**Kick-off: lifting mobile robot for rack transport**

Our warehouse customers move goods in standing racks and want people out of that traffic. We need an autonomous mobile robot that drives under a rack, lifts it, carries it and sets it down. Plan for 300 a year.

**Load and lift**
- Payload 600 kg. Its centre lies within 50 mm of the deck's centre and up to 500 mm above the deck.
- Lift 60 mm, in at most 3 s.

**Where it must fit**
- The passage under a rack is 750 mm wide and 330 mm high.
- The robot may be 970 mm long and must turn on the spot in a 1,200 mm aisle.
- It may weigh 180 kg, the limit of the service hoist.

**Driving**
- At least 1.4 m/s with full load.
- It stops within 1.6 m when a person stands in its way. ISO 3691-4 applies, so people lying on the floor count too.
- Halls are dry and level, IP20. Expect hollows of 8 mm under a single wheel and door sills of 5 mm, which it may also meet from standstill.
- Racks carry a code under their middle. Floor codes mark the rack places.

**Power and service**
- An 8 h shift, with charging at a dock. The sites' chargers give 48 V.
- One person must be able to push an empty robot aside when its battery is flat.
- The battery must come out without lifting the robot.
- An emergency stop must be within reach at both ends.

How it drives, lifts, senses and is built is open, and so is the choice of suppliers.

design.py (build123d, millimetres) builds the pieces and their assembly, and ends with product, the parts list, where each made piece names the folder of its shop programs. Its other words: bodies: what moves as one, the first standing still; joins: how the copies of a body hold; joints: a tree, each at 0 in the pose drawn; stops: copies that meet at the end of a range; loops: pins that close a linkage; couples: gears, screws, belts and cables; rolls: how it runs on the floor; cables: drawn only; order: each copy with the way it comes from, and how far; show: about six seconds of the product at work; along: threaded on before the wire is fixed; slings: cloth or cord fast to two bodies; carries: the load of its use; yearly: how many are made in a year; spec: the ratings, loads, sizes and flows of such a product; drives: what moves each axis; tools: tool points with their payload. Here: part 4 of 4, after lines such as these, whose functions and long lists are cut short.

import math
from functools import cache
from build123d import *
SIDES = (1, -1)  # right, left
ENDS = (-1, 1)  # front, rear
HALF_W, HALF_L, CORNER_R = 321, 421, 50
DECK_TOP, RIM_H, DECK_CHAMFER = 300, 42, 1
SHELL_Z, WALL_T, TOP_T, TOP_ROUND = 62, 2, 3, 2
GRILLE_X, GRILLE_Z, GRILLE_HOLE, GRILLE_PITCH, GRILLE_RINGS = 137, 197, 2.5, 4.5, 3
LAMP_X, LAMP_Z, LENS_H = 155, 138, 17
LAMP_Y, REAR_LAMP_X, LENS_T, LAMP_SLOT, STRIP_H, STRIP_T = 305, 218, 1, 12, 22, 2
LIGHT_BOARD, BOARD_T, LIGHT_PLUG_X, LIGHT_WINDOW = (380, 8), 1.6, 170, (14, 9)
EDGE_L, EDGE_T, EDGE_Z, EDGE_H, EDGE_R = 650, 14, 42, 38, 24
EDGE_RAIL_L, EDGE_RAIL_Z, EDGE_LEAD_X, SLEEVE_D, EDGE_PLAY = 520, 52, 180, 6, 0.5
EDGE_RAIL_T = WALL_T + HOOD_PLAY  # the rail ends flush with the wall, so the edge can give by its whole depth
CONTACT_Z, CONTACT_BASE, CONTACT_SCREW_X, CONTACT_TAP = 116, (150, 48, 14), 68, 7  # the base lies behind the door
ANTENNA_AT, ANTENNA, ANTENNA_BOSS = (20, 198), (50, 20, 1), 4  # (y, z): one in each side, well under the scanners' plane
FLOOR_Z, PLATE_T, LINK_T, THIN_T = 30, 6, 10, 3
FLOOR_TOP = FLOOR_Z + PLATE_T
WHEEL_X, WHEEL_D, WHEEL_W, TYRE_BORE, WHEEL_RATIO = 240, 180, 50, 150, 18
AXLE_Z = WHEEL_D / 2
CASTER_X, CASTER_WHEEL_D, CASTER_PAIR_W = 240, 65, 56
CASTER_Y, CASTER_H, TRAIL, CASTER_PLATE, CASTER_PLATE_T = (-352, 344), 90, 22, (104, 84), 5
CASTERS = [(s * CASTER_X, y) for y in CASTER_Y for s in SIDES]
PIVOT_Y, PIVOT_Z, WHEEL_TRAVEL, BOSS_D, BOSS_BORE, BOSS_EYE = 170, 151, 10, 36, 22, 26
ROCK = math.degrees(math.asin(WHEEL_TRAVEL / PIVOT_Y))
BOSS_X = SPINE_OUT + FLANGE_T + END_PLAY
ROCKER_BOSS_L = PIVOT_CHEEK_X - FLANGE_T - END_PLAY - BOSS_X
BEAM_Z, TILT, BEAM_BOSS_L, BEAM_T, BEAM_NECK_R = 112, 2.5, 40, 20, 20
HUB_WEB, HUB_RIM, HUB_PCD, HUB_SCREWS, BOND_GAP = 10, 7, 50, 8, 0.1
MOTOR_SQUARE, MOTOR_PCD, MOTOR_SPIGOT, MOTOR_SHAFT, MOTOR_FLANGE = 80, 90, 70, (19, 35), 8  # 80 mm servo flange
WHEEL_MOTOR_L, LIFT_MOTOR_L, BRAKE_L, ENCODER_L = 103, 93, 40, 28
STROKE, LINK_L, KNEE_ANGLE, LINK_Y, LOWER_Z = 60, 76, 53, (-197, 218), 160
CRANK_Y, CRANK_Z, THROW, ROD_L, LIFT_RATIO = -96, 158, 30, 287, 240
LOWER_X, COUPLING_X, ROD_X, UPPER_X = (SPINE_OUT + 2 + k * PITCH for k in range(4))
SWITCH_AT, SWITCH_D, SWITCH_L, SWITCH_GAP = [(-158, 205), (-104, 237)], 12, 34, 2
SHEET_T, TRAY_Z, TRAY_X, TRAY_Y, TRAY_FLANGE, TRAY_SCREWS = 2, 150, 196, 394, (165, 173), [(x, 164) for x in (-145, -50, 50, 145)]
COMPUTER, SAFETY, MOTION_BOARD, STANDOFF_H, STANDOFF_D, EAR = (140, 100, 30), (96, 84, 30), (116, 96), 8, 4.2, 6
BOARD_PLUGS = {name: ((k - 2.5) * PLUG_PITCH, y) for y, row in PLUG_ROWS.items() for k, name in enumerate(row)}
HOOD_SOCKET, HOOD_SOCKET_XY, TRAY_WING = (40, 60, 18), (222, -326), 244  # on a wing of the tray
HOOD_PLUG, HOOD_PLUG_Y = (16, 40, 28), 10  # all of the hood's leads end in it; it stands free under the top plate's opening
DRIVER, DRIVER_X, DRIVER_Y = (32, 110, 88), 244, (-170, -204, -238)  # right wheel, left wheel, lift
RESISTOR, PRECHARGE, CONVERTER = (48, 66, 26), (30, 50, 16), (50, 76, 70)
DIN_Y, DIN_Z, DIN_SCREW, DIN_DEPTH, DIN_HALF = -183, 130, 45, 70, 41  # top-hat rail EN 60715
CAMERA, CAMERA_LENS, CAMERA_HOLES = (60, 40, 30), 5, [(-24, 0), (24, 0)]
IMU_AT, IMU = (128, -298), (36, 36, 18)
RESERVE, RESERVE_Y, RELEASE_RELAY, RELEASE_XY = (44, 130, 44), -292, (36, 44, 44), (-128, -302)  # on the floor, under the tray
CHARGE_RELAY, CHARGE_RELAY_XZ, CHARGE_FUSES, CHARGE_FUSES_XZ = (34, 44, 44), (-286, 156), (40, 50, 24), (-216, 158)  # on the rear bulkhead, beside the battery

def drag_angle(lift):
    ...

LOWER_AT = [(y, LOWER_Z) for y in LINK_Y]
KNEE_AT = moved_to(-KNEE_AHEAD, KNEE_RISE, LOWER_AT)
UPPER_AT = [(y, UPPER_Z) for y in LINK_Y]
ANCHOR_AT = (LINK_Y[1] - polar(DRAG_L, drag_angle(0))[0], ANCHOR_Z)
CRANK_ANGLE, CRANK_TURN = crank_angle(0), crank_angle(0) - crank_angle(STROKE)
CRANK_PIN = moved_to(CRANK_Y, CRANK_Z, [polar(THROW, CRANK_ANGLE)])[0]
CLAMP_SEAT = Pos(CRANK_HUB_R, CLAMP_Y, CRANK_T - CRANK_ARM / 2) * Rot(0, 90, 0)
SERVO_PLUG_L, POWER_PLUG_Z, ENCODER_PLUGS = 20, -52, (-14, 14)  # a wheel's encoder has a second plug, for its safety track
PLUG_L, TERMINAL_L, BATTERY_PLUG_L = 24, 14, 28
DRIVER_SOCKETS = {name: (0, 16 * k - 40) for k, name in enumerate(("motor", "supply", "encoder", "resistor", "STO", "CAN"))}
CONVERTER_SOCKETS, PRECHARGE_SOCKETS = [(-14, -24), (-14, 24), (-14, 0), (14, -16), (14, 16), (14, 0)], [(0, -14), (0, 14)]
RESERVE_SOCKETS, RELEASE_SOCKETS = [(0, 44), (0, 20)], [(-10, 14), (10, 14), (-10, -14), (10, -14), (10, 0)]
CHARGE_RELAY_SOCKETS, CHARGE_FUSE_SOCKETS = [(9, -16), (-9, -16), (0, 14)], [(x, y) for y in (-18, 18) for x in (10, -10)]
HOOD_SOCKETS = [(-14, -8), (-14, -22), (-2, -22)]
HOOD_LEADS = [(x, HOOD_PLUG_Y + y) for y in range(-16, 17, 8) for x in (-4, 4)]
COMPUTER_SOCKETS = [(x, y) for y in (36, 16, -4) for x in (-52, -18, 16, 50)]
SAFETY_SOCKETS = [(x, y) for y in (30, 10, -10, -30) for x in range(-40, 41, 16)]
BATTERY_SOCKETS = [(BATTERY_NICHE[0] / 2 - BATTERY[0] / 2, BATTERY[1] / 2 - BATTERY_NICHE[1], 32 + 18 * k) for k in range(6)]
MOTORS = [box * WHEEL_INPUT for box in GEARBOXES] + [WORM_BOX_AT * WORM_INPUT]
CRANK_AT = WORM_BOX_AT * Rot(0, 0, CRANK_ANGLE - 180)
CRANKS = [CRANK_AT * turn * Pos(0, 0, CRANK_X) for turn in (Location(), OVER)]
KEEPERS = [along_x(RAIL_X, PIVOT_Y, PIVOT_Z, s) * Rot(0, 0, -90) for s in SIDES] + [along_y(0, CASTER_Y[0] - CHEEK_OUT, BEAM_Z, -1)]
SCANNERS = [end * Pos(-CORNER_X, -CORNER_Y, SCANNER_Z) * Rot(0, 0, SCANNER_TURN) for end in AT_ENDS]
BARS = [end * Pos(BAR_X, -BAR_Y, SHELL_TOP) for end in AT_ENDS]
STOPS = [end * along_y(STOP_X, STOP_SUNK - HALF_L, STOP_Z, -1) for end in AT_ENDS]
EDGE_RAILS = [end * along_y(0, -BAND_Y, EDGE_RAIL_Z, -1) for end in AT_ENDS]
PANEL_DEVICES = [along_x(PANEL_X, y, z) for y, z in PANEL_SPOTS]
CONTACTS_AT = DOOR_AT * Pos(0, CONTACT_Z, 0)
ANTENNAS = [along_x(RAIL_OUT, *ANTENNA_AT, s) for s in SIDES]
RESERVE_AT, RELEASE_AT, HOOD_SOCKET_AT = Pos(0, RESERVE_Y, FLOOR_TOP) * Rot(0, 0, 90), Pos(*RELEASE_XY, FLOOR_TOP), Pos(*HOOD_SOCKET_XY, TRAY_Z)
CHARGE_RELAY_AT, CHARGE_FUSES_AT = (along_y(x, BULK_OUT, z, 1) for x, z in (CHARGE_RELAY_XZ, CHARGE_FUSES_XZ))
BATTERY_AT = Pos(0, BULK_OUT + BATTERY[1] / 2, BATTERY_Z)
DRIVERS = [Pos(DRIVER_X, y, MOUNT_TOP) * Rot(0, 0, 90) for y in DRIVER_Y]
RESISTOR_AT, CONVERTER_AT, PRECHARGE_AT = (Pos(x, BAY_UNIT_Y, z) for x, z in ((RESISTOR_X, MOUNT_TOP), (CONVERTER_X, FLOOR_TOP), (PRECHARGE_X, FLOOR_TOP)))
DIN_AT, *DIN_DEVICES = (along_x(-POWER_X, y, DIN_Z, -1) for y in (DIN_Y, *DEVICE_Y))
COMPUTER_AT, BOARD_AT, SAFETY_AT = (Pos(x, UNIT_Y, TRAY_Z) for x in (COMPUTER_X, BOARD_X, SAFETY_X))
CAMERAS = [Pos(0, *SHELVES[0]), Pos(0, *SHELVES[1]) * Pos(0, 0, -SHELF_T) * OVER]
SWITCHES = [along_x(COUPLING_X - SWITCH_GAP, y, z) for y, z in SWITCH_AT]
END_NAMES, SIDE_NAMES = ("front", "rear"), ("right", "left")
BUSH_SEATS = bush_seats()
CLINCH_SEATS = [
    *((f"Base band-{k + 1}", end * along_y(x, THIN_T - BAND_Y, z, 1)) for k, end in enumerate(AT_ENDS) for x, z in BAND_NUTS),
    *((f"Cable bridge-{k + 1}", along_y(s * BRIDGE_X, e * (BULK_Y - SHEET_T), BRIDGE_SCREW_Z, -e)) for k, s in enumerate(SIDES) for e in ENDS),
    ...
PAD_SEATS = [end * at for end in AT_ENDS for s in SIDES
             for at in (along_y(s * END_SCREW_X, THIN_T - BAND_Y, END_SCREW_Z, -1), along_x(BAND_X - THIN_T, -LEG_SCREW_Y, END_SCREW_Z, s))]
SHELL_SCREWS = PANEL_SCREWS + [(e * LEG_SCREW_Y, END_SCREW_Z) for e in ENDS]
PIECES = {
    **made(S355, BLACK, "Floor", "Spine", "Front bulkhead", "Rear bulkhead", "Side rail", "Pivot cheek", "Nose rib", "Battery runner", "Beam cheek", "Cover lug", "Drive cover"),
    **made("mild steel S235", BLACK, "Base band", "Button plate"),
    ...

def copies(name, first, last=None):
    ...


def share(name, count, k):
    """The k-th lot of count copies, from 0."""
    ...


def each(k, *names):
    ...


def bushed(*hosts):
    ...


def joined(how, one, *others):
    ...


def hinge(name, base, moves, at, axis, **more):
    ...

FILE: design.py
def caster_mount(k):
    return [*each(k, "Caster pad", "Caster plate"), *share("Caster screw", 4, k)]


X, Y, Z = (1, 0, 0), (0, 1, 0), (0, 0, 1)
# The lower, anchor and upper shafts float in their reamed bores; they count with the chassis and the deck
BODIES = {
    "chassis": ["Floor-1"],
    "caster beam": [*bushed("Beam boss-1"), "Caster beam-1", *caster_mount(0), *caster_mount(1)],
    "deck": ["Deck plate-1", "Deck window-1", *copies("Deck rim", 1, 2), *copies("Deck screw", 1, 4), *copies("Frame beam", 1, 2), *copies("Frame bar", 1, 2),
             *copies("Cross shaft", 3, 4), *copies("Thrust washer", 7, 10), *copies("Circlip", 11, 14), *copies("Knee spacer", 3, 4),
             *copies("Rest lug", 1, 4), *copies("Rest screw", 1, 4), *copies("Rest nut", 1, 4)],
    "drag links": [*bushed("Drag link-1", "Drag link-2"), "Lower tie-3"],
    "crank": ["Crank shaft-1", "Worm wheel-1", "Worm key-1", *(c for k in range(2) for c in each(k, "Crank", "Crank key", "Clamp screw", "Crank pin", "Shim", "Shaft sleeve", "Crank bearing inner ring"))],
    "lift rotor": ["Lift motor rotor-1", "Worm-1"]}
JOINTS = [
    hinge("lift crank", "chassis", "crank", (0, CRANK_Y, CRANK_Z), (-1, 0, 0), range=[0, CRANK_TURN]),
    hinge("lift", "chassis", "drag links", (0, *ANCHOR_AT), X, range=[0, drag_angle(STROKE) - drag_angle(0)]),
    hinge("deck shaft", "drag links", "deck", (0, *UPPER_AT[1]), X),
    hinge("lift rotor", "chassis", "lift rotor", MOTORS[2].position, Y),
    hinge("caster beam", "chassis", "caster beam", (0, CASTER_Y[0], BEAM_Z), Y, range=[-TILT, TILT], holds_by="load")]
# The worm is drawn on the motor's shaft; the gearbox's planetary stage lies between them
LOOPS, COUPLES = [], [{"follows": "lift rotor", "drive": "lift crank", "ratio": LIFT_RATIO, "between": ["Worm-1", "Worm wheel-1"], "unit": True}]
STOPPED = [{"joint": "caster beam", "at": s * TILT, "between": ["Caster beam-1", f"Buffer-{5 + k}"]} for k, s in enumerate(SIDES)]
STOPPED += [{"joint": "lift", "at": 0, "between": [f"Rest screw-{k + 1}", f"{END_NAMES[k // 2].title()} bulkhead-1"]} for k in range(4)]
# 2.39 N m x 18 x 0.9 at the wheel, three times that at peak; 1.91 N m x 240 x 0.7 at the crank, where the driver limits the peak to the gearbox's.
# 600 kg and the deck ask 242 N m of the crank without friction, 265 with 0.1 in every bush and 297 with 0.24.
# The crank stands near a dead centre at both ends of the stroke, so the deck can't overrun. Lowered, it stands on its four rests, and linkage and crank bearings carry nothing;
# once the lower switch is on, the driver pulls down with a tenth of its torque only, and stops when the deck is seated.
DRIVES = [{"joint": "lift crank", "by": ["Lift motor-1", "Lift motor rotor-1"], "rated": 320, "peak": 530, "speed": 75, "brake": True}]
JOINS = [[host, f"Bush-{n + 1}", "press"] for n, (host, _) in enumerate(BUSH_SEATS)]
JOINS += [[host, f"Clinch nut-{n + 1}", "press"] for n, (host, _) in enumerate(CLINCH_SEATS)]  # the sheet flows into an undercut, as at the standoffs
JOINS += [  # steel is MAG fillet welded, aluminium TIG stitch welded from inside
    *joined("weld", "Floor-1", "Front bulkhead-1", "Rear bulkhead-1", "Base band-2"),
    *joined("weld", "Caster beam-1", "Beam boss-1", "Caster pad-1", "Caster pad-2"),
    *joined("weld", "Top plate-1", "Front wall-1", "Rear wall-1"),
    *joined("weld", "Deck plate-1", "Deck rim-1", "Deck rim-2"),
    *joined("weld", "Lower tie-3", "Drag link-1", "Drag link-2"),
    ["Deck plate-1", "Deck window-1", "glue"], ["Floor-1", "Floor window-1", "glue"],
    ["Neck-1", "Neck seal-1", "clamp"], ["Neck-2", "Neck seal-1", "clamp"],
    ["Deck plate-1", "Neck seal-1", "glue"],  # self-adhesive hook-and-loop tape
    ["Crank shaft-1", "Worm key-1", "press"], ["Torque arm-1", "Torque bush-1", "press"],
    *joined("snap", "Lower shaft-3", *share("Circlip", 2, 2)), *joined("snap", "Torque pin-1", *share("Circlip", 2, 7)),
    *joined("press", "Control tray-1", *copies("Standoff", 1, 4)), *joined("press", "Top plate-1", *copies("Light bar nut", 1, 4)),
    *joined("snap", "Top hat rail-1", "Breaker-1", "Contactor-1", "Contactor-2", "Fuse block-1"), *joined("clamp", "Top hat rail-1", "End clamp-1", "End clamp-2"),
    *joined("glue", "Top plate-1", "Light board-1", "Light board-2"),  # double-sided thermal tape
    *joined("glue", "Front wall-1", *copies("Corner lens", 1, 2), *copies("Corner lamp", 1, 2)),  # acrylic transfer tape
    *joined("glue", "Rear wall-1", *copies("Rear lens", 1, 2), *copies("Rear lamp", 1, 2)),
    *joined("glue", "Front wall-1", "Speaker-1", "Speaker-2")]  # their adhesive gaskets

for k, (side, s) in enumerate(zip(SIDE_NAMES, SIDES)):
    rocker, wheel, rotor, push, coupling = (f"{side} {word}" for word in ("rocker", "wheel", "rotor", "push rod", "coupling rod"))
    n = k + 1
    BODIES[rocker] = [*bushed(f"Rocker boss-{n}"), *caster_mount(k + 2), *share("Carrier screw", 4, k), *share("Motor screw", 4, k),
                      *each(k, "Drive arm", "Caster arm", "Wheel wall", "Wheel arch", "Wheel carrier", "Wheel bearing outer ring", "Carrier circlip", "Shaft seal", "Wheel gearbox", "Wheel motor", "Wheel brake", "Wheel encoder")]
    BODIES[wheel] = [*each(k, "Axle", "Wheel hub", "Tyre", "Wheel bearing inner ring", "Axle circlip", "Axle key", "Crown wheel"), *share("Hub screw", HUB_SCREWS, k)]
    BODIES[rotor] = each(k, "Wheel motor rotor", "Pinion")
    BODIES[push], BODIES[coupling] = bushed(f"Push rod-{n}"), bushed(f"Coupling rod-{n}")
    JOINTS += [
        hinge(rocker, "chassis", rocker, (s * (BOSS_X + ROCKER_BOSS_L / 2), PIVOT_Y, PIVOT_Z), X, range=[-ROCK, ROCK], holds_by="load"),
        hinge(wheel, rocker, wheel, (s * WHEEL_X, 0, AXLE_Z), X),
        hinge(rotor, rocker, rotor, MOTORS[k].position, Y),
        hinge(push, "crank", push, (s * (ROD_X + LINK_T / 2), *CRANK_PIN), X),
        hinge(coupling, "front knee shaft", coupling, (s * (COUPLING_X + LINK_T / 2), *KNEE_AT[0]), X)]
    LOOPS += [{"between": [rod, "rear knee shaft"], "at": [s * (x + LINK_T / 2), *KNEE_AT[1]], "axis": list(X)} for rod, x in ((push, ROD_X), (coupling, COUPLING_X))]
    COUPLES += [{"follows": rotor, "drive": wheel, "ratio": s * WHEEL_RATIO, "between": each(k, "Pinion", "Crown wheel"), "unit": True}]
    STOPPED += [{"joint": rocker, "at": ROCK, "between": [f"Drive arm-{n}", f"Buffer-{n}"]}, {"joint": rocker, "at": -ROCK, "between": [f"Caster arm-{n}", f"Buffer-{n + 2}"]}]
    DRIVES += [{"joint": wheel, "by": each(k, "Wheel motor", "Wheel motor rotor"), "rated": 38.7, "peak": 116, "speed": 1000, "brake": True}]
    JOINS += [
        *joined("weld", f"Spine-{n}", "Floor-1", "Front bulkhead-1", "Rear bulkhead-1"),
        *([host, f"Cover lug-{4 * k + m + 1}", "weld"] for m, host in enumerate(["Floor-1"] * 2 + ["Rear bulkhead-1"] * 2)),
        *joined("weld", f"Side rail-{n}", "Floor-1", "Front bulkhead-1", "Rear bulkhead-1", "Base band-1", "Base band-2", f"Pivot cheek-{n}"),
        *joined("weld", f"Battery runner-{n}", "Floor-1", "Rear bulkhead-1", "Base band-2"),
        *joined("weld", f"Nose rib-{n}", "Floor-1", "Front bulkhead-1", "Base band-1", "Beam cheek-1", "Beam cheek-2"),
        [f"Beam cheek-{n}", "Floor-1", "weld"],
        *joined("weld", f"Rocker boss-{n}", *each(k, "Drive arm", "Caster arm")),
        [f"Caster arm-{n}", f"Caster pad-{n + 2}", "weld"], *joined("weld", f"Wheel wall-{n}", *each(k, "Drive arm", "Wheel arch")),
        *joined("weld", f"Frame beam-{n}", "Frame bar-1", "Frame bar-2"), *joined("weld", f"Frame bar-{n}", *share("Rest lug", 2, k)),
        *joined("glue", f"Antenna window-{n}", *each(k, "Side rail", "Antenna")),  # acrylic transfer tape
        *joined("weld", f"Lower tie-{n}", *share("Link", 2, k)),
        *joined("weld", f"Upper tie-{n}", *share("Link", 2, k + 2)),
        *joined("press", f"Wheel carrier-{n}", *each(k, "Wheel bearing outer ring", "Shaft seal")),
        *joined("press", f"Axle-{n}", *each(k, "Wheel bearing inner ring", "Axle key")),
        [*each(k, "Wheel carrier", "Carrier circlip"), "snap"], [*each(k, "Axle", "Axle circlip"), "snap"],
        [*each(k, "Wheel hub", "Tyre"), "glue"],  # the wheel maker casts the tread onto the primed hub
        [*each(k, "Pedestal", "Crank bearing outer ring"), "press"],
        *joined("press", "Crank shaft-1", *each(k, "Crank bearing inner ring", "Crank key")), ["Crank shaft-1", f"Crank-{n}", "clamp"],
        [*each(k, "Edge rail", "Grommet"), "press"], [*each(k, "Edge rail", "Contact edge"), "snap"]]

for k, end in enumerate(END_NAMES):
    lower, shaft, upper, n = f"{end} lower links", f"{end} knee shaft", f"{end} upper links", k + 1
    BODIES[lower] = [*bushed(*share("Link", 2, k)), f"Lower tie-{n}"]
    BODIES[shaft] = [f"Cross shaft-{n}", *share("Circlip", 2, k + 3), *(copies("Knee spacer", 1, 2) if end == "front" else [])]
    BODIES[upper] = [*bushed(*share("Link", 2, k + 2)), f"Upper tie-{n}"]
    JOINTS += [hinge(f"{end} lower shaft", "chassis", lower, (0, *LOWER_AT[k]), X), hinge(shaft, lower, shaft, (0, *KNEE_AT[k]), X), hinge(f"{end} knee", shaft, upper, (0, *KNEE_AT[k]), X)]
    LOOPS += [{"between": [upper, "deck"], "at": [0, *UPPER_AT[k]], "axis": list(X)}]
    JOINS += [*joined("snap", f"Lower shaft-{n}", *share("Circlip", 2, k)), *joined("snap", f"Cross shaft-{n}", *share("Circlip", 2, k + 3)), *joined("snap", f"Cross shaft-{n + 2}", *share("Circlip", 2, k + 5)),
              *joined("press", f"Base band-{n}", *share("Hood standoff", 4, k)), *joined("clamp", f"{end.title()} bulkhead-1", *share("Edge guard", 2, k)), [f"{end.title()} wall-1", f"Stop cup-{n}", "weld"]]

CASTER_WHEELS = []
for k, (x, y) in enumerate(CASTERS):
    name = f"{END_NAMES[k // 2]} {SIDE_NAMES[k % 2]} caster"
    BODIES[name] = each(k, "Caster fork")
    JOINTS += [hinge(name, "caster beam" if k < 2 else f"{SIDE_NAMES[k % 2]} rocker", name, (x, y, CASTER_H - 10), Z)]
    for twin, s, copy in zip("ab", SIDES, share("Caster wheel", 2, k)):
        BODIES[f"{name} wheel {twin}"] = [copy]
        JOINTS += [hinge(f"{name} wheel {twin}", name, f"{name} wheel {twin}", (x + s * CASTER_PAIR_W / 4, y - TRAIL, CASTER_WHEEL_D / 2), X)]
        CASTER_WHEELS += [[f"{name} wheel {twin}", copy]]


# ================================================================ Order of assembly
UP, DOWN, FRONT, REAR = (0, 0, 1), (0, 0, -1), (0, -1, 0), (0, 1, 0)
OUT, IN = [(s, 0, 0) for s in SIDES], [(-s, 0, 0) for s in SIDES]


def put(names, way=None, travel=60):
    step = {"put": [names] if isinstance(names, str) else names}
    return {**step, "from": list(way), "travel": travel} if way else step


def led_in(names, *moves):
    return {"put": [names] if isinstance(names, str) else names, "path": [list(move) for move in moves]}


def group(name, steps, way, travel=300):
    """Built on the bench, then put in as one."""
    return [{"group": name, "steps": steps}, put(f"@{name}", way, travel)]


def bushes_into(*hosts):
    return [put(f"Bush-{n + 1}", at.z_axis.direction, 15) for n, (host, at) in enumerate(BUSH_SEATS) if host in hosts]


def nuts_into(host):
    return [put(f"Clinch nut-{n + 1}", at.z_axis.direction, 5) for n, (seat, at) in enumerate(CLINCH_SEATS) if seat == host]


def with_nuts(host, way, travel, *more):
    return group(host.lower().replace("-", " "), [put(host), *nuts_into(host), *more], way, travel)


def band_steps(k, way):
    return with_nuts(f"Base band-{k + 1}", way, 200, *(put(f"Hood standoff-{n + 1}", -PAD_SEATS[n].z_axis.direction, 10) for n in range(4 * k, 4 * k + 4)))


def both_ends(name, k, travel=20):
    """The right and the left copy on the k-th shaft."""
    return [put(copy, way, travel) for copy, way in zip(share(name, 2, k), OUT)]


def caster_steps(k):
    return [put([*each(k, "Caster plate", "Caster fork"), *share("Caster wheel", 2, k)], DOWN), put(share("Caster screw", 4, k), DOWN, 90)]


def servo_steps(k, gearbox, motor):
    return [put(gearbox), put(motor, REAR), put(share("Motor screw", 4, k), REAR, 190)]


def rocker_steps(k):
    side, n, out, inward = SIDE_NAMES[k], k + 1, OUT[k], IN[k]
    return [
        put(f"Rocker boss-{n}"), put(f"Drive arm-{n}", out, 130), put(f"Caster arm-{n}", out, 90), put(f"Caster pad-{n + 2}", DOWN),
        put(f"Wheel wall-{n}", out, 110), put(f"Wheel arch-{n}", out, 110), *bushes_into(f"Rocker boss-{n}"),
        *group(f"{side} carrier", [
            put(f"Wheel carrier-{n}"), put(each(k, "Wheel bearing outer ring", "Wheel bearing inner ring"), inward), put(f"Carrier circlip-{n}", inward, 30),
            put(f"Shaft seal-{n}", out, 15), put(f"Axle-{n}", out, 150), put(f"Axle circlip-{n}", inward, 120), put(f"Axle key-{n}", REAR)], out, 130),
        *group(f"{side} gear motor", servo_steps(k, each(k, "Wheel gearbox", "Crown wheel", "Pinion"), each(k, "Wheel motor", "Wheel motor rotor", "Wheel brake", "Wheel encoder")), inward, 120),
        put(share("Carrier screw", 4, k), out, 80),
        *group(f"{side} wheel", [put(f"Wheel hub-{n}"), put(f"Tyre-{n}", out)], out, 110), put(share("Hub screw", HUB_SCREWS, k), out),
        *caster_steps(k + 2)]


def link_pair(tie_copy, name, k):
    return [put(tie_copy), *both_ends(name, k), *bushes_into(*share(name, 2, k))]


def crank_steps(k):
    """The press sleeve bears on the inner ring, through the pedestal's lip."""
    n, out = k + 1, OUT[k]
    return [
        put(f"Shaft sleeve-{n}", out, 80),
        {"group": f"pedestal {n}", "steps": [put(f"Pedestal-{n}"), put(each(k, "Crank bearing outer ring", "Crank bearing inner ring"), IN[k], 30)]},
        led_in(f"@pedestal {n}", [60 * v for v in out], (0, 0, 200)), put(share("Pedestal screw", 4, k), out, 30),
        put(f"Shim-{n}", out, 40), put(f"Crank key-{n}", out, 40), put(f"Crank-{n}", out, 40), put(f"Clamp screw-{n}", (CRANKS[k] * CLAMP_SEAT).z_axis.direction)]


def shaft_steps(shaft, washers, clips):
    """Pushed through from the right; washers and clips count its pairs."""
    return [put(shaft, OUT[0], 450), *both_ends("Thrust washer", washers), *both_ends("Circlip", clips)]


def camera_steps(k):
    way = CAMERAS[k].z_axis.direction
    return [*group(f"camera {k + 1}", [put(f"Camera plate-{k + 1}"), put(f"Camera-{k + 1}", way), put(share("Camera screw", 2, k), way)], UP, 200), put(share("Camera plate screw", 2, k), OUT[1], 30)]


def keeper_steps(k):
    return [led_in(f"Keeper-{k + 1}", -6 * KEEPERS[k].y_axis.direction, 15 * KEEPERS[k].z_axis.direction, (0, 0, 200)), put(share("Keeper screw", 2, k), KEEPERS[k].z_axis.direction)]


def scanner_steps(k):
    """The scanner is screwed to its plate, and the plate drawn down on its springs to their fitted length."""
    unit = [*each(k, "Scanner", "Scanner display", "Green lamp", "Display key"), *share("Red lamp", 2, k), *share("Yellow lamp", 2, k)]
    return [put(f"Scanner bracket-{k + 1}"), put(share("Levelling spring", 3, k), UP),
            *group(f"scanner head {k + 1}", [put(f"Scanner plate-{k + 1}"), put(unit, UP), put(share("Scanner screw", 4, k), DOWN)], UP, 60), put(share("Levelling screw", 3, k), UP, 100)]


KNEES = [  # laid in a fixture that holds the eyes in line and the links at their angles, and lowered in with it
    *link_pair("Lower tie-1", "Link", 0),
    *(step for k, side in enumerate(SIDE_NAMES) for step in (
        *group(f"{side} coupling rod", [put(f"Coupling rod-{k + 1}"), *bushes_into(f"Coupling rod-{k + 1}")], UP, 100),
        *group(f"{side} push rod", [put(f"Push rod-{k + 1}"), *bushes_into(f"Push rod-{k + 1}")], UP, 100), put(f"Knee spacer-{k + 1}", UP, 100))),
    *group("rear lower links", link_pair("Lower tie-2", "Link", 1), DOWN, 100),
    *(step for k, end in enumerate(END_NAMES) for step in (
        *group(f"{end} upper links", link_pair(f"Upper tie-{k + 1}", "Link", k + 2), UP, 100), put(f"Cross shaft-{k + 1}", OUT[0], 420), *both_ends("Circlip", k + 3)))]

SWITCHGEAR = [
    put("Power plate-1"), *nuts_into("Power plate-1"), put("Top hat rail-1", OUT[1]), put(copies("Hat rail screw", 1, 2), OUT[1]),
    *(put(copy, OUT[1]) for copy in ("Fuse block-1", "Breaker-1", "Contactor-1", "Contactor-2")), put("End clamp-1", FRONT, 20), put("End clamp-2", REAR, 20)]
FRAME = [
    put("Frame beam-1"), put(copies("Frame bar", 1, 2), UP), put("Frame beam-2", DOWN), put(copies("Rest lug", 1, 2), FRONT), put(copies("Rest lug", 3, 4), REAR),
    *(step for k in range(4) for step in group(f"rest {k + 1}", [put(f"Rest screw-{k + 1}"), put(f"Rest nut-{k + 1}", UP, 30)], DOWN, 30))]
BUTTONS = [put("Button plate-1"), put([*copies("Push button", 1, 3), "Network socket-1", "Charging socket-1"], OUT[0]), put(copies("Panel nut", 1, 5), IN[0], 30)]
HOOD = [
    put("Top plate-1"), *nuts_into("Top plate-1"), put(copies("Light bar nut", 1, 4), DOWN, 5), put("Front wall-1", DOWN), *with_nuts("Rear wall-1", DOWN, 60),
    put("Stop cup-1", REAR), put("Stop cup-2", FRONT),
    put(copies("Neck", 1, 2), UP), put(copies("Neck screw", 1, 8), UP, 70),
    put(copies("Light board", 1, 2), UP), put(copies("Light bar", 1, 2), UP), put(copies("Light bar screw", 1, 4), UP), put("Neck seal-1", UP),
    *(step for name, e in zip(("Corner", "Rear"), ENDS) for k, s in enumerate(SIDES) for step in (put(f"{name} lens-{k + 1}", (s, e, 0)), put(f"{name} lamp-{k + 1}", (-s, -e, 0)))),
    put(copies("Speaker", 1, 2), REAR),
    put("Stop button-1", FRONT), put("Stop contact block-1", REAR), put("Stop button-2", REAR), put("Stop contact block-2", FRONT)]
# Each weldment is built in its fixture, then reamed and coated before anything else goes on; the steps leave that out
ORDER = [
    put("Floor-1"), put(copies("Spine", 1, 2), UP), put(["Front bulkhead-1", "Rear bulkhead-1"], UP, 200),
    put(copies("Nose rib", 1, 2) + copies("Battery runner", 1, 2), UP, 200), put(copies("Beam cheek", 1, 2), UP, 200),
    *both_ends("Side rail", 0, 60), put(copies("Pivot cheek", 1, 2), UP, 120), *band_steps(0, FRONT), *band_steps(1, REAR), put(copies("Cover lug", 1, 8), UP, 200),
    put(copies("Buffer", 5, 6), UP, 200), put(copies("Edge guard", 1, 4), UP), put("Floor window-1", UP, 260),
    *group("caster beam", [put("Caster beam-1"), put("Beam boss-1", FRONT), put(copies("Caster pad", 1, 2), DOWN), *bushes_into("Beam boss-1"), *caster_steps(0), *caster_steps(1)], UP),
    put("Beam pin-1", FRONT, 120), *keeper_steps(2),
    put("Driver plate-1", UP, 260), put(copies("Plate screw", 1, 4), UP, 260),
    put(copies("Proximity switch", 1, 2), OUT[0], 60), put(copies("Switch nut", 1, 2), IN[0], 30),
    *group("lift drive", [
        *servo_steps(2, ["Lift gearbox-1", "Worm wheel-1", "Worm-1"], ["Lift motor-1", "Lift motor rotor-1", "Lift brake-1", "Lift encoder-1"]),
        *group("torque arm", [put("Torque arm-1"), put("Torque bush-1", OUT[0], 30)], OUT[0], 60), put(copies("Gearbox screw", 1, 4), OUT[0])], UP),
    *group("crank shaft", [put("Crank shaft-1"), put("Worm key-1", CRANK_AT.x_axis.direction)], OUT[0], 460),
    put("Torque pin-1", OUT[0], 450), *both_ends("Circlip", 7), *crank_steps(0), *crank_steps(1),
    put("Motor cover-1", DOWN, 20), put(copies("Motor cover screw", 1, 4), DOWN, 20), *camera_steps(0), *camera_steps(1),
    {"group": "switchgear", "steps": SWITCHGEAR}, led_in("@switchgear", (10, 0, 0), (0, 0, 260)),
    put(["Braking resistor-1", "Converter-1", "Precharge resistor-1", "Inertial sensor-1", "Reserve supply-1", "Release relay-1"], UP, 260), put(copies("Unit screw", 7, 21), UP, 260),
    put(["Charge relay-1", "Charge fuse holder-1"], REAR, 200), put(copies("Unit screw", 30, 33), REAR, 200),
    *group("knees", KNEES, UP), *shaft_steps("Lower shaft-1", 0, 0), *shaft_steps("Lower shaft-2", 1, 1), *both_ends("Crank pin", 0, 40),
    put(copies("Servo driver", 1, 3), UP, 260), put(copies("Unit screw", 1, 6), UP, 260),
    *with_nuts("Cable bridge-1", UP, 100), *with_nuts("Cable bridge-2", UP, 100), put(copies("Bridge screw", 1, 2), FRONT, 30), put(copies("Bridge screw", 3, 4), REAR, 30),
    *group("drag links", link_pair("Lower tie-3", "Drag link", 0), UP, 100), *shaft_steps("Lower shaft-3", 2, 2),
    put(copies("Knee spacer", 3, 4), UP), *group("frame", FRAME, UP, 100), *shaft_steps("Cross shaft-3", 3, 5), *shaft_steps("Cross shaft-4", 4, 6),
    *group("tray", [put("Control tray-1"), put(copies("Standoff", 1, 4), DOWN), *nuts_into("Control tray-1")], FRONT, 200), put(copies("Tray screw", 1, 4), FRONT, 160),
    put(["Computer-1", "Safety controller-1", "Motion board-1"], UP, 150), put(["Hood socket-1", "Hood plug-1"], UP, 150), put(copies("Unit screw", 22, 29) + copies("Board screw", 1, 4), UP, 150),
    *group("buttons", BUTTONS, FRONT, 200), put(copies("Button plate screw", 1, 2), FRONT, 160),
    *(step for k in range(2) for step in group(f"antenna {k + 1}", [put(f"Antenna window-{k + 1}"), put(f"Antenna-{k + 1}", IN[k])], OUT[k], 20)),
    {"group": "front scanner", "steps": scanner_steps(0)}, led_in("@front scanner", (0, -20, 0), (0, 0, 10), (0, -180, 0)),  # its bracket's legs pass over the caster beam
    put(share("Bracket screw", 2, 0), FRONT, 160), *group("rear scanner", scanner_steps(1), REAR, 200), put(share("Bracket screw", 2, 1), REAR, 160),
    *(step for k, side in enumerate(SIDE_NAMES) for step in (  # the chassis stands on trestles
        *group(f"{side} drive", rocker_steps(k), DOWN), put(f"Rocker pin-{k + 1}", OUT[k], 250), *keeper_steps(k),
        *group(f"{side} cover", [put(f"Drive cover-{k + 1}"), put([f"Buffer-{k + 1}", f"Buffer-{k + 3}"], UP)], DOWN, 70), put(share("Cover screw", 4, k), DOWN, 30))),
    *(step for k, way in enumerate((FRONT, REAR)) for step in (
        put(share("End screw", 2, k), way), put(f"Edge rail-{k + 1}", way), put(share("Edge rail screw", 4, k), way), put(f"Grommet-{k + 1}", way), put(f"Contact edge-{k + 1}", way))),
    # All the chassis' leads are plugged by now. The hood's one plug goes in through the top plate's opening.
    # For service, with deck and battery door off: that plug and the four screws of the hood's legs; contact edges and side panels stay on.
    *group("hood", HOOD, UP), put("Side panel-1", OUT[0], 20), put("Breaker panel-1", OUT[1], 20),
    *(put(share("Shell screw", len(SHELL_SCREWS), k), OUT[k], 30) for k in range(2)),
    *group("deck", [put("Deck plate-1"), put("Deck rim-1", DOWN), put("Deck rim-2", DOWN), put("Deck window-1", UP)], UP, 80), put(copies("Deck screw", 1, 4), UP),
    put("Battery-1", REAR, 200), put(copies("Battery screw", 1, 4), REAR, 200),
    *group("door", [put("Battery door-1"), put(["Contact base-1", *copies("Charging contact", 1, 2)], FRONT), put(copies("Contact screw", 1, 2), REAR)], REAR, 60), put(copies("Door screw", 1, 4), REAR)]


# ================================================================ Cables
def lead(d, colour, start, end, way, body="chassis"):
    """A cable between two sockets, whose z points out; its first plug is on that body.

    way lists its runs: "y-250" runs along y to -250, a bare axis to the far socket, "s20" 20 straight out of the socket.
    """
    corners = [start.position]
    for run in way.split():
        axes, to = run.rstrip("-0123456789"), run.lstrip("sxyz")
        if axes == "s":
            corners.append((start * Pos(0, 0, int(to))).position)
        else:
            corners.append(Vector([(int(to) if to else far) if axis in axes else here for axis, here, far in zip("xyz", corners[-1], end.position)]))
    ways, radius = [(b - a).normalized() for a, b in zip(corners, corners[1:])], 3 * d + 1
    points = [(corners[0], ways[0])]
    for corner, before, after in zip(corners[1:], ways, ways[1:]):
        half = math.acos(before.dot(after)) / 2
        leg, crown = radius * math.tan(half), (after - before).normalized() * radius * (1 / math.cos(half) - 1)
        points += [(corner - before * leg, before), (corner + crown, (before + after).normalized()), (corner + after * leg, after)]
    points += [(corners[-1], ways[-1])]
    points = [p for p, following in zip(points, points[1:]) if (following[0] - p[0]).length > 0.9] + points[-1:]
    return {"d": d, "finish": f"{colour} rubber", "through": [[body if k == 0 else "chassis", list(at), list(heading)] for k, (at, heading) in enumerate(points)]}


def socket(place, at, way=UP):
    return place * Location(Plane(at, z_dir=way))


def on_top(place, sockets, height):
    return [socket(place, (x, y, height)) for x, y in sockets]


def terminal(device, end, depth, along=0):
    """Of the switchgear; end is 1 on top and -1 below."""
    return socket(DIN_DEVICES[device], (along, -end * DIN_HALF, depth), (0, -end, 0))


def servo_sockets(place, length, encoder_plugs):
    """Motor, brake and encoder."""
    spots = [(0, POWER_PLUG_Z), (0, -length - BRAKE_L / 2), *((y, -length - BRAKE_L - ENCODER_L / 2) for y in encoder_plugs)]
    return [socket(place, (MOTOR_SQUARE / 2 + SERVO_PLUG_L, y, z), X) for y, z in spots]


FUSES, BREAKER, FIRST, SECOND = range(1, 5)  # places on the top-hat rail; the last two are the contactors
BATTERY_PLUG = [socket(BATTERY_AT, (x, y + BATTERY_PLUG_L, z), Y) for x, y, z in BATTERY_SOCKETS]
COMPUTER_PLUG, SAFETY_PLUG = on_top(COMPUTER_AT, COMPUTER_SOCKETS, COMPUTER[2] + PLUG_L), on_top(SAFETY_AT, SAFETY_SOCKETS, SAFETY[2] + PLUG_L)
CONVERTER_PLUG, PRECHARGE_PLUG = on_top(CONVERTER_AT, CONVERTER_SOCKETS, CONVERTER[2] + TERMINAL_L), on_top(PRECHARGE_AT, PRECHARGE_SOCKETS, PRECHARGE[2] + TERMINAL_L)
RESISTOR_PLUG, IMU_PLUG = socket(RESISTOR_AT, (0, 0, RESISTOR[2] + TERMINAL_L)), socket(Pos(*IMU_AT, FLOOR_TOP), (0, 0, IMU[2] + PLUG_L))
DRIVER_PLUG = [dict(zip(DRIVER_SOCKETS, on_top(at, DRIVER_SOCKETS.values(), DRIVER[2] + PLUG_L))) for at in DRIVERS]
SERVO_PLUG = [servo_sockets(at, WHEEL_MOTOR_L, ENCODER_PLUGS) for at in MOTORS[:2]] + [servo_sockets(MOTORS[2], LIFT_MOTOR_L, [0])]
BOARD_PLUG = {name: socket(BOARD_AT, (x, y, STANDOFF_H - SHEET_T + BOARD_T)) for name, (x, y) in BOARD_PLUGS.items()}
SCANNER_PLUG = [[socket(at, (s * 22, 50 + PLUG_L, 24), Y) for s in SIDES] for at in SCANNERS]
PANEL_PLUG, STOP_PLUG = [socket(at, (0, 0, -30), DOWN) for at in PANEL_DEVICES], [socket(at, (0, 0, -WALL_T - 40), DOWN) for at in STOPS]
LAMP_PLUG = [socket(Location(), (s * (x + STRIP_H / 2), e * (HALF_L - WALL_T - STRIP_T), LAMP_Z + STRIP_H / 2)) for e, x in zip(ENDS, (LAMP_X, REAR_LAMP_X)) for s in SIDES]
BAR_PLUG, EDGE_PLUG = [socket(at, (LIGHT_PLUG_X, 0, 0), DOWN) for at in BARS], [socket(at, (EDGE_LEAD_X, 0, EDGE_RAIL_T), DOWN) for at in EDGE_RAILS]
SPEAKER_PLUG = [socket(Pos(s * GRILLE_X, WALL_T - HALF_L, GRILLE_Z), (0, 16, 0), Y) for s in SIDES]
CAMERA_PLUG = [socket(at, (-CAMERA[0] / 2 - PLUG_L, 0, CAMERA[2] / 2), IN[0]) for at in CAMERAS]
SWITCH_PLUG, ANTENNA_PLUG = [socket(at, (0, 0, -SWITCH_L), DOWN) for at in SWITCHES], [socket(at, (0, 0, -ANTENNA_BOSS), DOWN) for at in ANTENNAS]
CONTACT_PLUG = socket(CONTACTS_AT, (CONTACT_BASE[0] / 2, 0, -10), X)
RESERVE_PLUG, RELEASE_PLUG = on_top(RESERVE_AT, RESERVE_SOCKETS, RESERVE[2] + TERMINAL_L), on_top(RELEASE_AT, RELEASE_SOCKETS, RELEASE_RELAY[2] + TERMINAL_L)
CHARGE_PLUG, FUSE_PLUG = on_top(CHARGE_RELAY_AT, CHARGE_RELAY_SOCKETS, CHARGE_RELAY[2] + TERMINAL_L), on_top(CHARGE_FUSES_AT, CHARGE_FUSE_SOCKETS, CHARGE_FUSES[2] + TERMINAL_L)
HOOD_OUTLET, HOOD_LEAD = on_top(HOOD_SOCKET_AT, HOOD_SOCKETS, HOOD_SOCKET[2] + TERMINAL_L), on_top(HOOD_SOCKET_AT, HOOD_LEADS, HOOD_SOCKET[2] + HOOD_PLUG[2])

# Rails. 48 V: battery, 32 Ah, 120 A for 3 s; plus through the 63 A breaker, two contactors in series and a 30 A fuse to each driver.
#   The first contactor closes a second before the other, and charges the drivers through the 22 ohm resistor that bridges the other: 2.2 A at most.
#   48 V, auxiliary: the battery's fused 10 A outlet, through the breaker's second pole to the converter; the power button wakes it through the battery's control cable.
#   Charging: a charger's voltage wakes the pack, which closes its charge switch by itself, so a flat robot charges by cable. The finger-proof socket has a 20 A fuse.
#   The pads have a 40 A fuse and the charge relay, which the safety controller closes only at standstill in the dock: at all other times they are dead, also while the cable charges.
#   24 V: converter, 10 A; about 4 A drawn. The reserve supply charges from this rail, and holds it for 2 min when it fails.   5 V and 3.3 V: on the motion board, 0.5 A.
# Each servo (19 A rated, 57 A for 3 s) has its driver (25 A, 60 A peak), which reads its encoder.
# The safety controller's cable to each driver brings two channels of safe torque off, the quick-stop signal and 24 V for the logic: no stop needs the motion board or CAN.
# The safety controller reads both wheels' speed and direction from their encoders' second outputs, and the deck's height from the two lift switches (on below 18 and above 43 of lift).
#   From these it picks the scanners' fields: 1.6 m long at 1.57 m/s, wider with the deck up. The lift moves only at standstill, with the fields clear.
#   The narrow fields that the computer asks for at a rack or the charger hold below 0.3 m/s only, and still reach 0.2 m ahead.
#   Only the last 0.2 m into a dock is run with that field muted, at a watched 0.08 m/s. A contact edge then switches after 2, and the robot stands 6 later.
#   The first rigid part lies 9.8 behind the edge's face; a stop button, 4 behind it, gives way and trips the same stop.
# A scanner's trip: the safety controller drops the quick-stop signal, and the drivers ramp down at 1.1 m/s2 by themselves, with the contactors closed: 1.26 m with 600 kg and all delays.
#   The drives then return 925 W; the lift driver's chopper serves the common bus, and its 2.2 ohm take 1355 W (25 A) at 54.6 V, so the ramp holds when the battery takes nothing.
# A speed 0.1 m/s over that ramp, a stop button or a contact edge: at once torque off, both contactors open and the brakes close, 1.6 m/s2 with 600 kg. The longest stop after one fault is 1.43 m.
# The safety controller feeds the three brakes by two-channel outputs of 0.5 A each, the wheels' through the rest contacts of the release relay.
#   While the release button is held, the reserve's own battery pulls that relay, which opens both torque-off channels and feeds the wheel brakes from that battery:
#   the robot can be pushed with a flat pack, with the breaker off or with a dead converter.
# The inertial sensor, the power button and the lamps go to the motion board; cameras, antennas and speakers to the computer. There is no fan.
# No lead of the chassis lies over a part of the hood, and only the pack's own and the door's lie in the battery's way out.
# The cables are tied to the bridges and plates every 90, and the door's has a loop; ties and the motion board's plugs aren't drawn
CABLES = [
    # Battery to the drivers: single cores of 10 mm2, then 2 x 4 mm2
    lead(6, "red", BATTERY_PLUG[5], terminal(BREAKER, 1, 54, -9), "y397 x-208 y148 x y z"),
    lead(6, "red", terminal(BREAKER, -1, 54, -9), terminal(FIRST, -1, 54), "z66 y z"),
    lead(6, "red", terminal(FIRST, 1, 54, -4), terminal(SECOND, 1, 54, 4), "z194 y z"),
    lead(6, "red", terminal(SECOND, -1, 14), terminal(FUSES, -1, 14), "z66 y z"),
    lead(6, "black", BATTERY_PLUG[4], terminal(FUSES, 1, 42), "y397 x-199 y300 z232 y134 z192 y-186 x y z"),
    lead(7, "orange", terminal(FUSES, -1, 52), DRIVER_PLUG[0]["supply"], "z66 y-296 z136 x z206 y z"),
    lead(7, "orange", terminal(FUSES, -1, 40), DRIVER_PLUG[1]["supply"], "z66 y-289 z136 x z198 y z"),
    lead(7, "orange", terminal(FUSES, -1, 28), DRIVER_PLUG[2]["supply"], "z66 y-282 z136 x z190 y z"),
    lead(3, "red", terminal(SECOND, 1, 30), PRECHARGE_PLUG[1], "z184 x-226 z148 y x z"),
    lead(3, "red", terminal(FUSES, 1, 12, 6), PRECHARGE_PLUG[0], "z184 x-232 y-250 z82 x y z"),
    lead(5, "orange", RESISTOR_PLUG, DRIVER_PLUG[2]["resistor"], "z174 y-250 x206 xy z"),
    # Charging: the pads through their relay and the 40 A fuse, the socket through the 20 A fuse
    lead(8, "orange", CONTACT_PLUG, CHARGE_PLUG[0], "x-100 z190 x-150 z x y"),
    lead(8, "orange", CHARGE_PLUG[1], FUSE_PLUG[0], "y347 x y"),
    lead(8, "orange", BATTERY_PLUG[1], FUSE_PLUG[1], "y397 x y"),
    lead(6, "orange", PANEL_PLUG[4], FUSE_PLUG[2], "x250 y-276 x162 z228 y260 x-184 y322 x z y"),
    lead(6, "orange", BATTERY_PLUG[3], FUSE_PLUG[3], "y397 x y"),
    # The 24 V rail, its reserve and the brake release
    lead(4, "red", BATTERY_PLUG[2], terminal(BREAKER, 1, 30, 9), "y381 x-185 z208 y x z"),
    lead(4, "red", terminal(BREAKER, -1, 32, 9), CONVERTER_PLUG[1], "z56 y-148 x z138 y z"),
    lead(4, "black", terminal(FUSES, 1, 26, -6), CONVERTER_PLUG[0], "z188 x-234 z144 y-198 x y z"),
    lead(5, "blue", CONVERTER_PLUG[2], COMPUTER_PLUG[0], "z142 x-226 y-254 z220 x y z"),
    lead(4, "blue", CONVERTER_PLUG[3], BOARD_PLUG["supply"], "z148 x-204 z208 y-328 x y z"),
    lead(4, "blue", CONVERTER_PLUG[4], SAFETY_PLUG[0], "z148 y-254 x-210 z218 y x z"),
    lead(4, "blue", CONVERTER_PLUG[5], RESERVE_PLUG[0], "z134 x-122 z172 y-250 x-16 z112 y x z"),
    lead(4, "blue", RESERVE_PLUG[1], RELEASE_PLUG[3], "z108 xy z"),
    lead(3, "blue", PANEL_PLUG[2], RELEASE_PLUG[2], "x260 z180 y-296 z144 x y z"),
    # Motor (4 x 2.5 mm2), brake and encoder of the right wheel, the left wheel and the lift; the bends take up the rockers' 6 mm
    lead(8, "orange", SERVO_PLUG[0][0], DRIVER_PLUG[0]["motor"], "x z184 y z", "right rocker"),
    lead(4, "black", SERVO_PLUG[0][1], RELEASE_PLUG[1], "x230 z194 x170 y-144 x212 z84 x180 y z128 x z", "right rocker"),
    lead(5, "green", SERVO_PLUG[0][2], DRIVER_PLUG[0]["encoder"], "x232 z176 x190 y-120 x y z", "right rocker"),
    lead(4, "yellow", SERVO_PLUG[0][3], SAFETY_PLUG[13], "x230 y202 z200 x178 y-114 z230 y-240 z196 y-268 z224 y x z", "right rocker"),
    lead(8, "orange", SERVO_PLUG[1][0], DRIVER_PLUG[1]["motor"], "x-242 z188 x-190 y250 x166 y-152 x y z", "left rocker"),
    lead(4, "black", SERVO_PLUG[1][1], RELEASE_PLUG[0], "x-226 z202 x-192 y-268 z130 y-316 x y z", "left rocker"),
    lead(5, "green", SERVO_PLUG[1][3], DRIVER_PLUG[1]["encoder"], "x-232 y197 z176 y250 x158 y-187 x222 xy z", "left rocker"),
    lead(4, "yellow", SERVO_PLUG[1][2], SAFETY_PLUG[7], "x-230 z176 x-190 y-252 x62 z148 x90 z188 y z224 x z", "left rocker"),
    lead(8, "orange", SERVO_PLUG[2][0], DRIVER_PLUG[2]["motor"], "x88 y-184 x148 z196 x y z"),
    lead(4, "black", SERVO_PLUG[2][1], SAFETY_PLUG[15], "x80 z54 y-246 z186 x50 y-380 z224 x y z"),
    lead(5, "green", SERVO_PLUG[2][2], DRIVER_PLUG[2]["encoder"], "x88 z51 y-192 z86 x140 z186 y-224 x222 xy z"),
    # Safety circuit: scanners, both stop buttons, contact edges, reset, wheel brakes, charge relay, lift switches, contactor coils, drivers, motion board, computer
    lead(5, "yellow", SCANNER_PLUG[0][0], SAFETY_PLUG[1], "s8 y-274 z230 y x z"),
    lead(5, "yellow", SCANNER_PLUG[1][0], SAFETY_PLUG[10], "s8 y276 x230 z230 x y z"),
    lead(5, "yellow", HOOD_OUTLET[0], SAFETY_PLUG[16], "z222 xy z"),
    lead(3, "yellow", EDGE_PLUG[0], SAFETY_PLUG[21], "y-408 x z216 y z"),
    lead(3, "yellow", EDGE_PLUG[1], SAFETY_PLUG[8], "y404 x-104 y304 x-32 z84 y242 z196 x176 z234 y x z"),
    lead(3, "yellow", PANEL_PLUG[1], SAFETY_PLUG[22], "x268 y-346 x202 z226 x y z"),
    lead(5, "yellow", RELEASE_PLUG[4], SAFETY_PLUG[6], "z144 y-398 x18 z184 y-360 z220 x y z"),
    lead(3, "yellow", CHARGE_PLUG[2], SAFETY_PLUG[2], "y332 z204 y256 x164 z234 y x z"),
    lead(3, "yellow", SWITCH_PLUG[0], SAFETY_PLUG[3], "x60 y-178 z92 y-198 x146 z192 x174 y-282 z218 x y z"),
    lead(3, "yellow", SWITCH_PLUG[1], SAFETY_PLUG[9], "x64 y-176 z188 x182 z228 y x z"),
    lead(3, "yellow", terminal(FIRST, 1, 10, -10), SAFETY_PLUG[19], "z184 x-172 y x6 z218 x z"),
    lead(3, "yellow", terminal(SECOND, 1, 10, 10), SAFETY_PLUG[20], "z184 x-160 y-290 x-38 y z222 x z"),
    lead(5, "yellow", DRIVER_PLUG[0]["STO"], SAFETY_PLUG[4], "z224 x y z"),
    lead(5, "yellow", DRIVER_PLUG[1]["STO"], SAFETY_PLUG[11], "z240 x y z"),
    lead(5, "yellow", DRIVER_PLUG[2]["STO"], SAFETY_PLUG[5], "z222 x y z"),
    lead(3, "yellow", BOARD_PLUG["safety"], SAFETY_PLUG[18], "z218 y-392 x y z"),
    lead(4, "yellow", COMPUTER_PLUG[7], SAFETY_PLUG[14], "z224 y-374 x y z"),
    # CAN bus
    lead(4, "violet", COMPUTER_PLUG[11], BOARD_PLUG["computer"], "z222 x z194 y z"),
    lead(4, "violet", DRIVER_PLUG[0]["CAN"], BOARD_PLUG["right driver"], "z206 y-288 x106 xy z"),
    lead(4, "violet", DRIVER_PLUG[1]["CAN"], BOARD_PLUG["left driver"], "z200 y-288 x42 xy z"),
    lead(4, "violet", DRIVER_PLUG[2]["CAN"], BOARD_PLUG["lift driver"], "z194 y-288 x90 xy z"),
    lead(4, "violet", BATTERY_PLUG[0], BOARD_PLUG["battery"], "y381 x-192 z208 y-196 z236 x-164 z208 y-270 z172 x y z"),
    lead(4, "violet", IMU_PLUG, BOARD_PLUG["inertial sensor"], "z128 x180 y-270 z212 y x z"),
    # Power button and lamps
    lead(3, "grey", PANEL_PLUG[0], BOARD_PLUG["power button"], "x98 z174 x y z"),
    lead(4, "grey", HOOD_OUTLET[1], BOARD_PLUG["lamps"], "z208 x180 y-320 x y z"),
    # To the computer: scanners' data, cameras, service socket, antennas, speakers
    lead(5, "green", SCANNER_PLUG[0][1], COMPUTER_PLUG[4], "s8 y-268 x-196 z236 y x z"),
    lead(5, "green", SCANNER_PLUG[1][1], COMPUTER_PLUG[3], "s8 x200 z242 x168 y x z"),
    lead(5, "green", CAMERA_PLUG[0], COMPUTER_PLUG[2], "x-104 z156 x-150 z190 x-186 y-260 z230 y x z"),
    lead(5, "green", CAMERA_PLUG[1], COMPUTER_PLUG[6], "x-78 z88 x-146 y-268 x-178 z240 y x z"),
    lead(5, "green", PANEL_PLUG[3], COMPUTER_PLUG[1], "x218 y-390 x-190 y z224 x z"),
    lead(3, "black", ANTENNA_PLUG[0], COMPUTER_PLUG[9], "x278 z178 y-256 z214 x192 y-312 x-108 y x z"),
    lead(3, "black", ANTENNA_PLUG[1], COMPUTER_PLUG[5], "x-302 y-266 x-218 z236 x y z"),
    lead(3, "black", HOOD_OUTLET[2], COMPUTER_PLUG[10], "z192 y-370 z220 x y z"),
    # The hood's own loom, clipped along its walls and under its top: stop buttons, light bars, corner lamps, speakers
    lead(4, "yellow", STOP_PLUG[0], HOOD_LEAD[5], "y-352 z222 x264 y x z"),
    lead(4, "yellow", STOP_PLUG[1], HOOD_LEAD[8], "y316 z244 y342 x214 y304 x250 y x z"),
    lead(3, "grey", BAR_PLUG[0], HOOD_LEAD[0], "z216 x y z"),
    lead(3, "grey", BAR_PLUG[1], HOOD_LEAD[7], "z218 y332 z238 x222 y300 x250 y x z"),
    lead(3, "grey", LAMP_PLUG[0], HOOD_LEAD[1], "z221 x y z"),
    lead(3, "grey", LAMP_PLUG[1], HOOD_LEAD[3], "z226 x y z"),
    lead(3, "grey", LAMP_PLUG[2], HOOD_LEAD[6], "z225 x198 y320 z250 x222 y298 x250 y x z"),
    lead(3, "grey", LAMP_PLUG[3], HOOD_LEAD[9], "z160 x-209 z218 y328 z238 x218 y296 x246 y x z"),
    lead(3, "black", SPEAKER_PLUG[0], HOOD_LEAD[2], "y-393 z222 x y z"),
    lead(3, "black", SPEAKER_PLUG[1], HOOD_LEAD[4], "y-393 z227 x y z")]

product = {
    "name": "Lifting autonomous mobile robot",
    "yearly": 300,
    "pieces": PIECES,
    "bodies": BODIES,
    "joins": JOINS,
    "joints": JOINTS,
    "loops": LOOPS,
    "couples": COUPLES,
    "stops": STOPPED,
    "slings": [["Neck seal-1", "chassis", "deck"]],
    "drives": DRIVES,
    # The chassis stands on the beam pin and the two rocker pins. The load's centre lies within 50 of the deck's and at most 500 over it; at the worst such place, 600 kg rears it at 2.2 m/s2.
    # So the drivers ramp at 1.1 m/s2 and limit each rolling wheel to 60 N m, and the brakes hold 2.5 N m: neither gives more than 1.6 m/s2. Loaded, it reverses at 0.3 m/s at most.
    # From the wheels' speeds the safety controller holds a loaded robot to 0.4 m/s2 in a bend; a wheel would lift at 1.5, or at 0.55 with the brakes closed.
    # It is made for level floors. The casters take a step of 5 square on and rolling at 0.3 m/s or more; loaded and from rest they take 3, or 1.7 with the load forward, so it backs off from a sill for a run.
    "tools": [{"on": "Deck plate-1", "at": [0, 0, DECK_TOP], "payload_kg": 600}],
    "carries": [{"on": ["Deck plate-1"], "newtons": 5900}],
    "rolls": {"along": [0, 1, 0], "wheels": [["right wheel", "Tyre-1"], ["left wheel", "Tyre-2"], *CASTER_WHEELS]},
    "cables": CABLES,
    "order": ORDER,
    "show": [
        {"move": {"roll": 500}, "seconds": 1.2}, {"move": {"lift crank": CRANK_TURN}, "seconds": 2.1}, {"light": True, "seconds": 0.3},
        {"move": {"roll": 1000}, "seconds": 1.2}, {"move": {"lift crank": 0}, "seconds": 2.1}],
    # IP20 holds as it stands on the floor, with the deck down or up; the wheel boxes are open underneath
    "spec": {"size": [EDGE_L, 2 * (HALF_L + EDGE_T), DECK_TOP], "grams": 160000, "volts": 48, "ip": 20, "run_hours": 8},
}
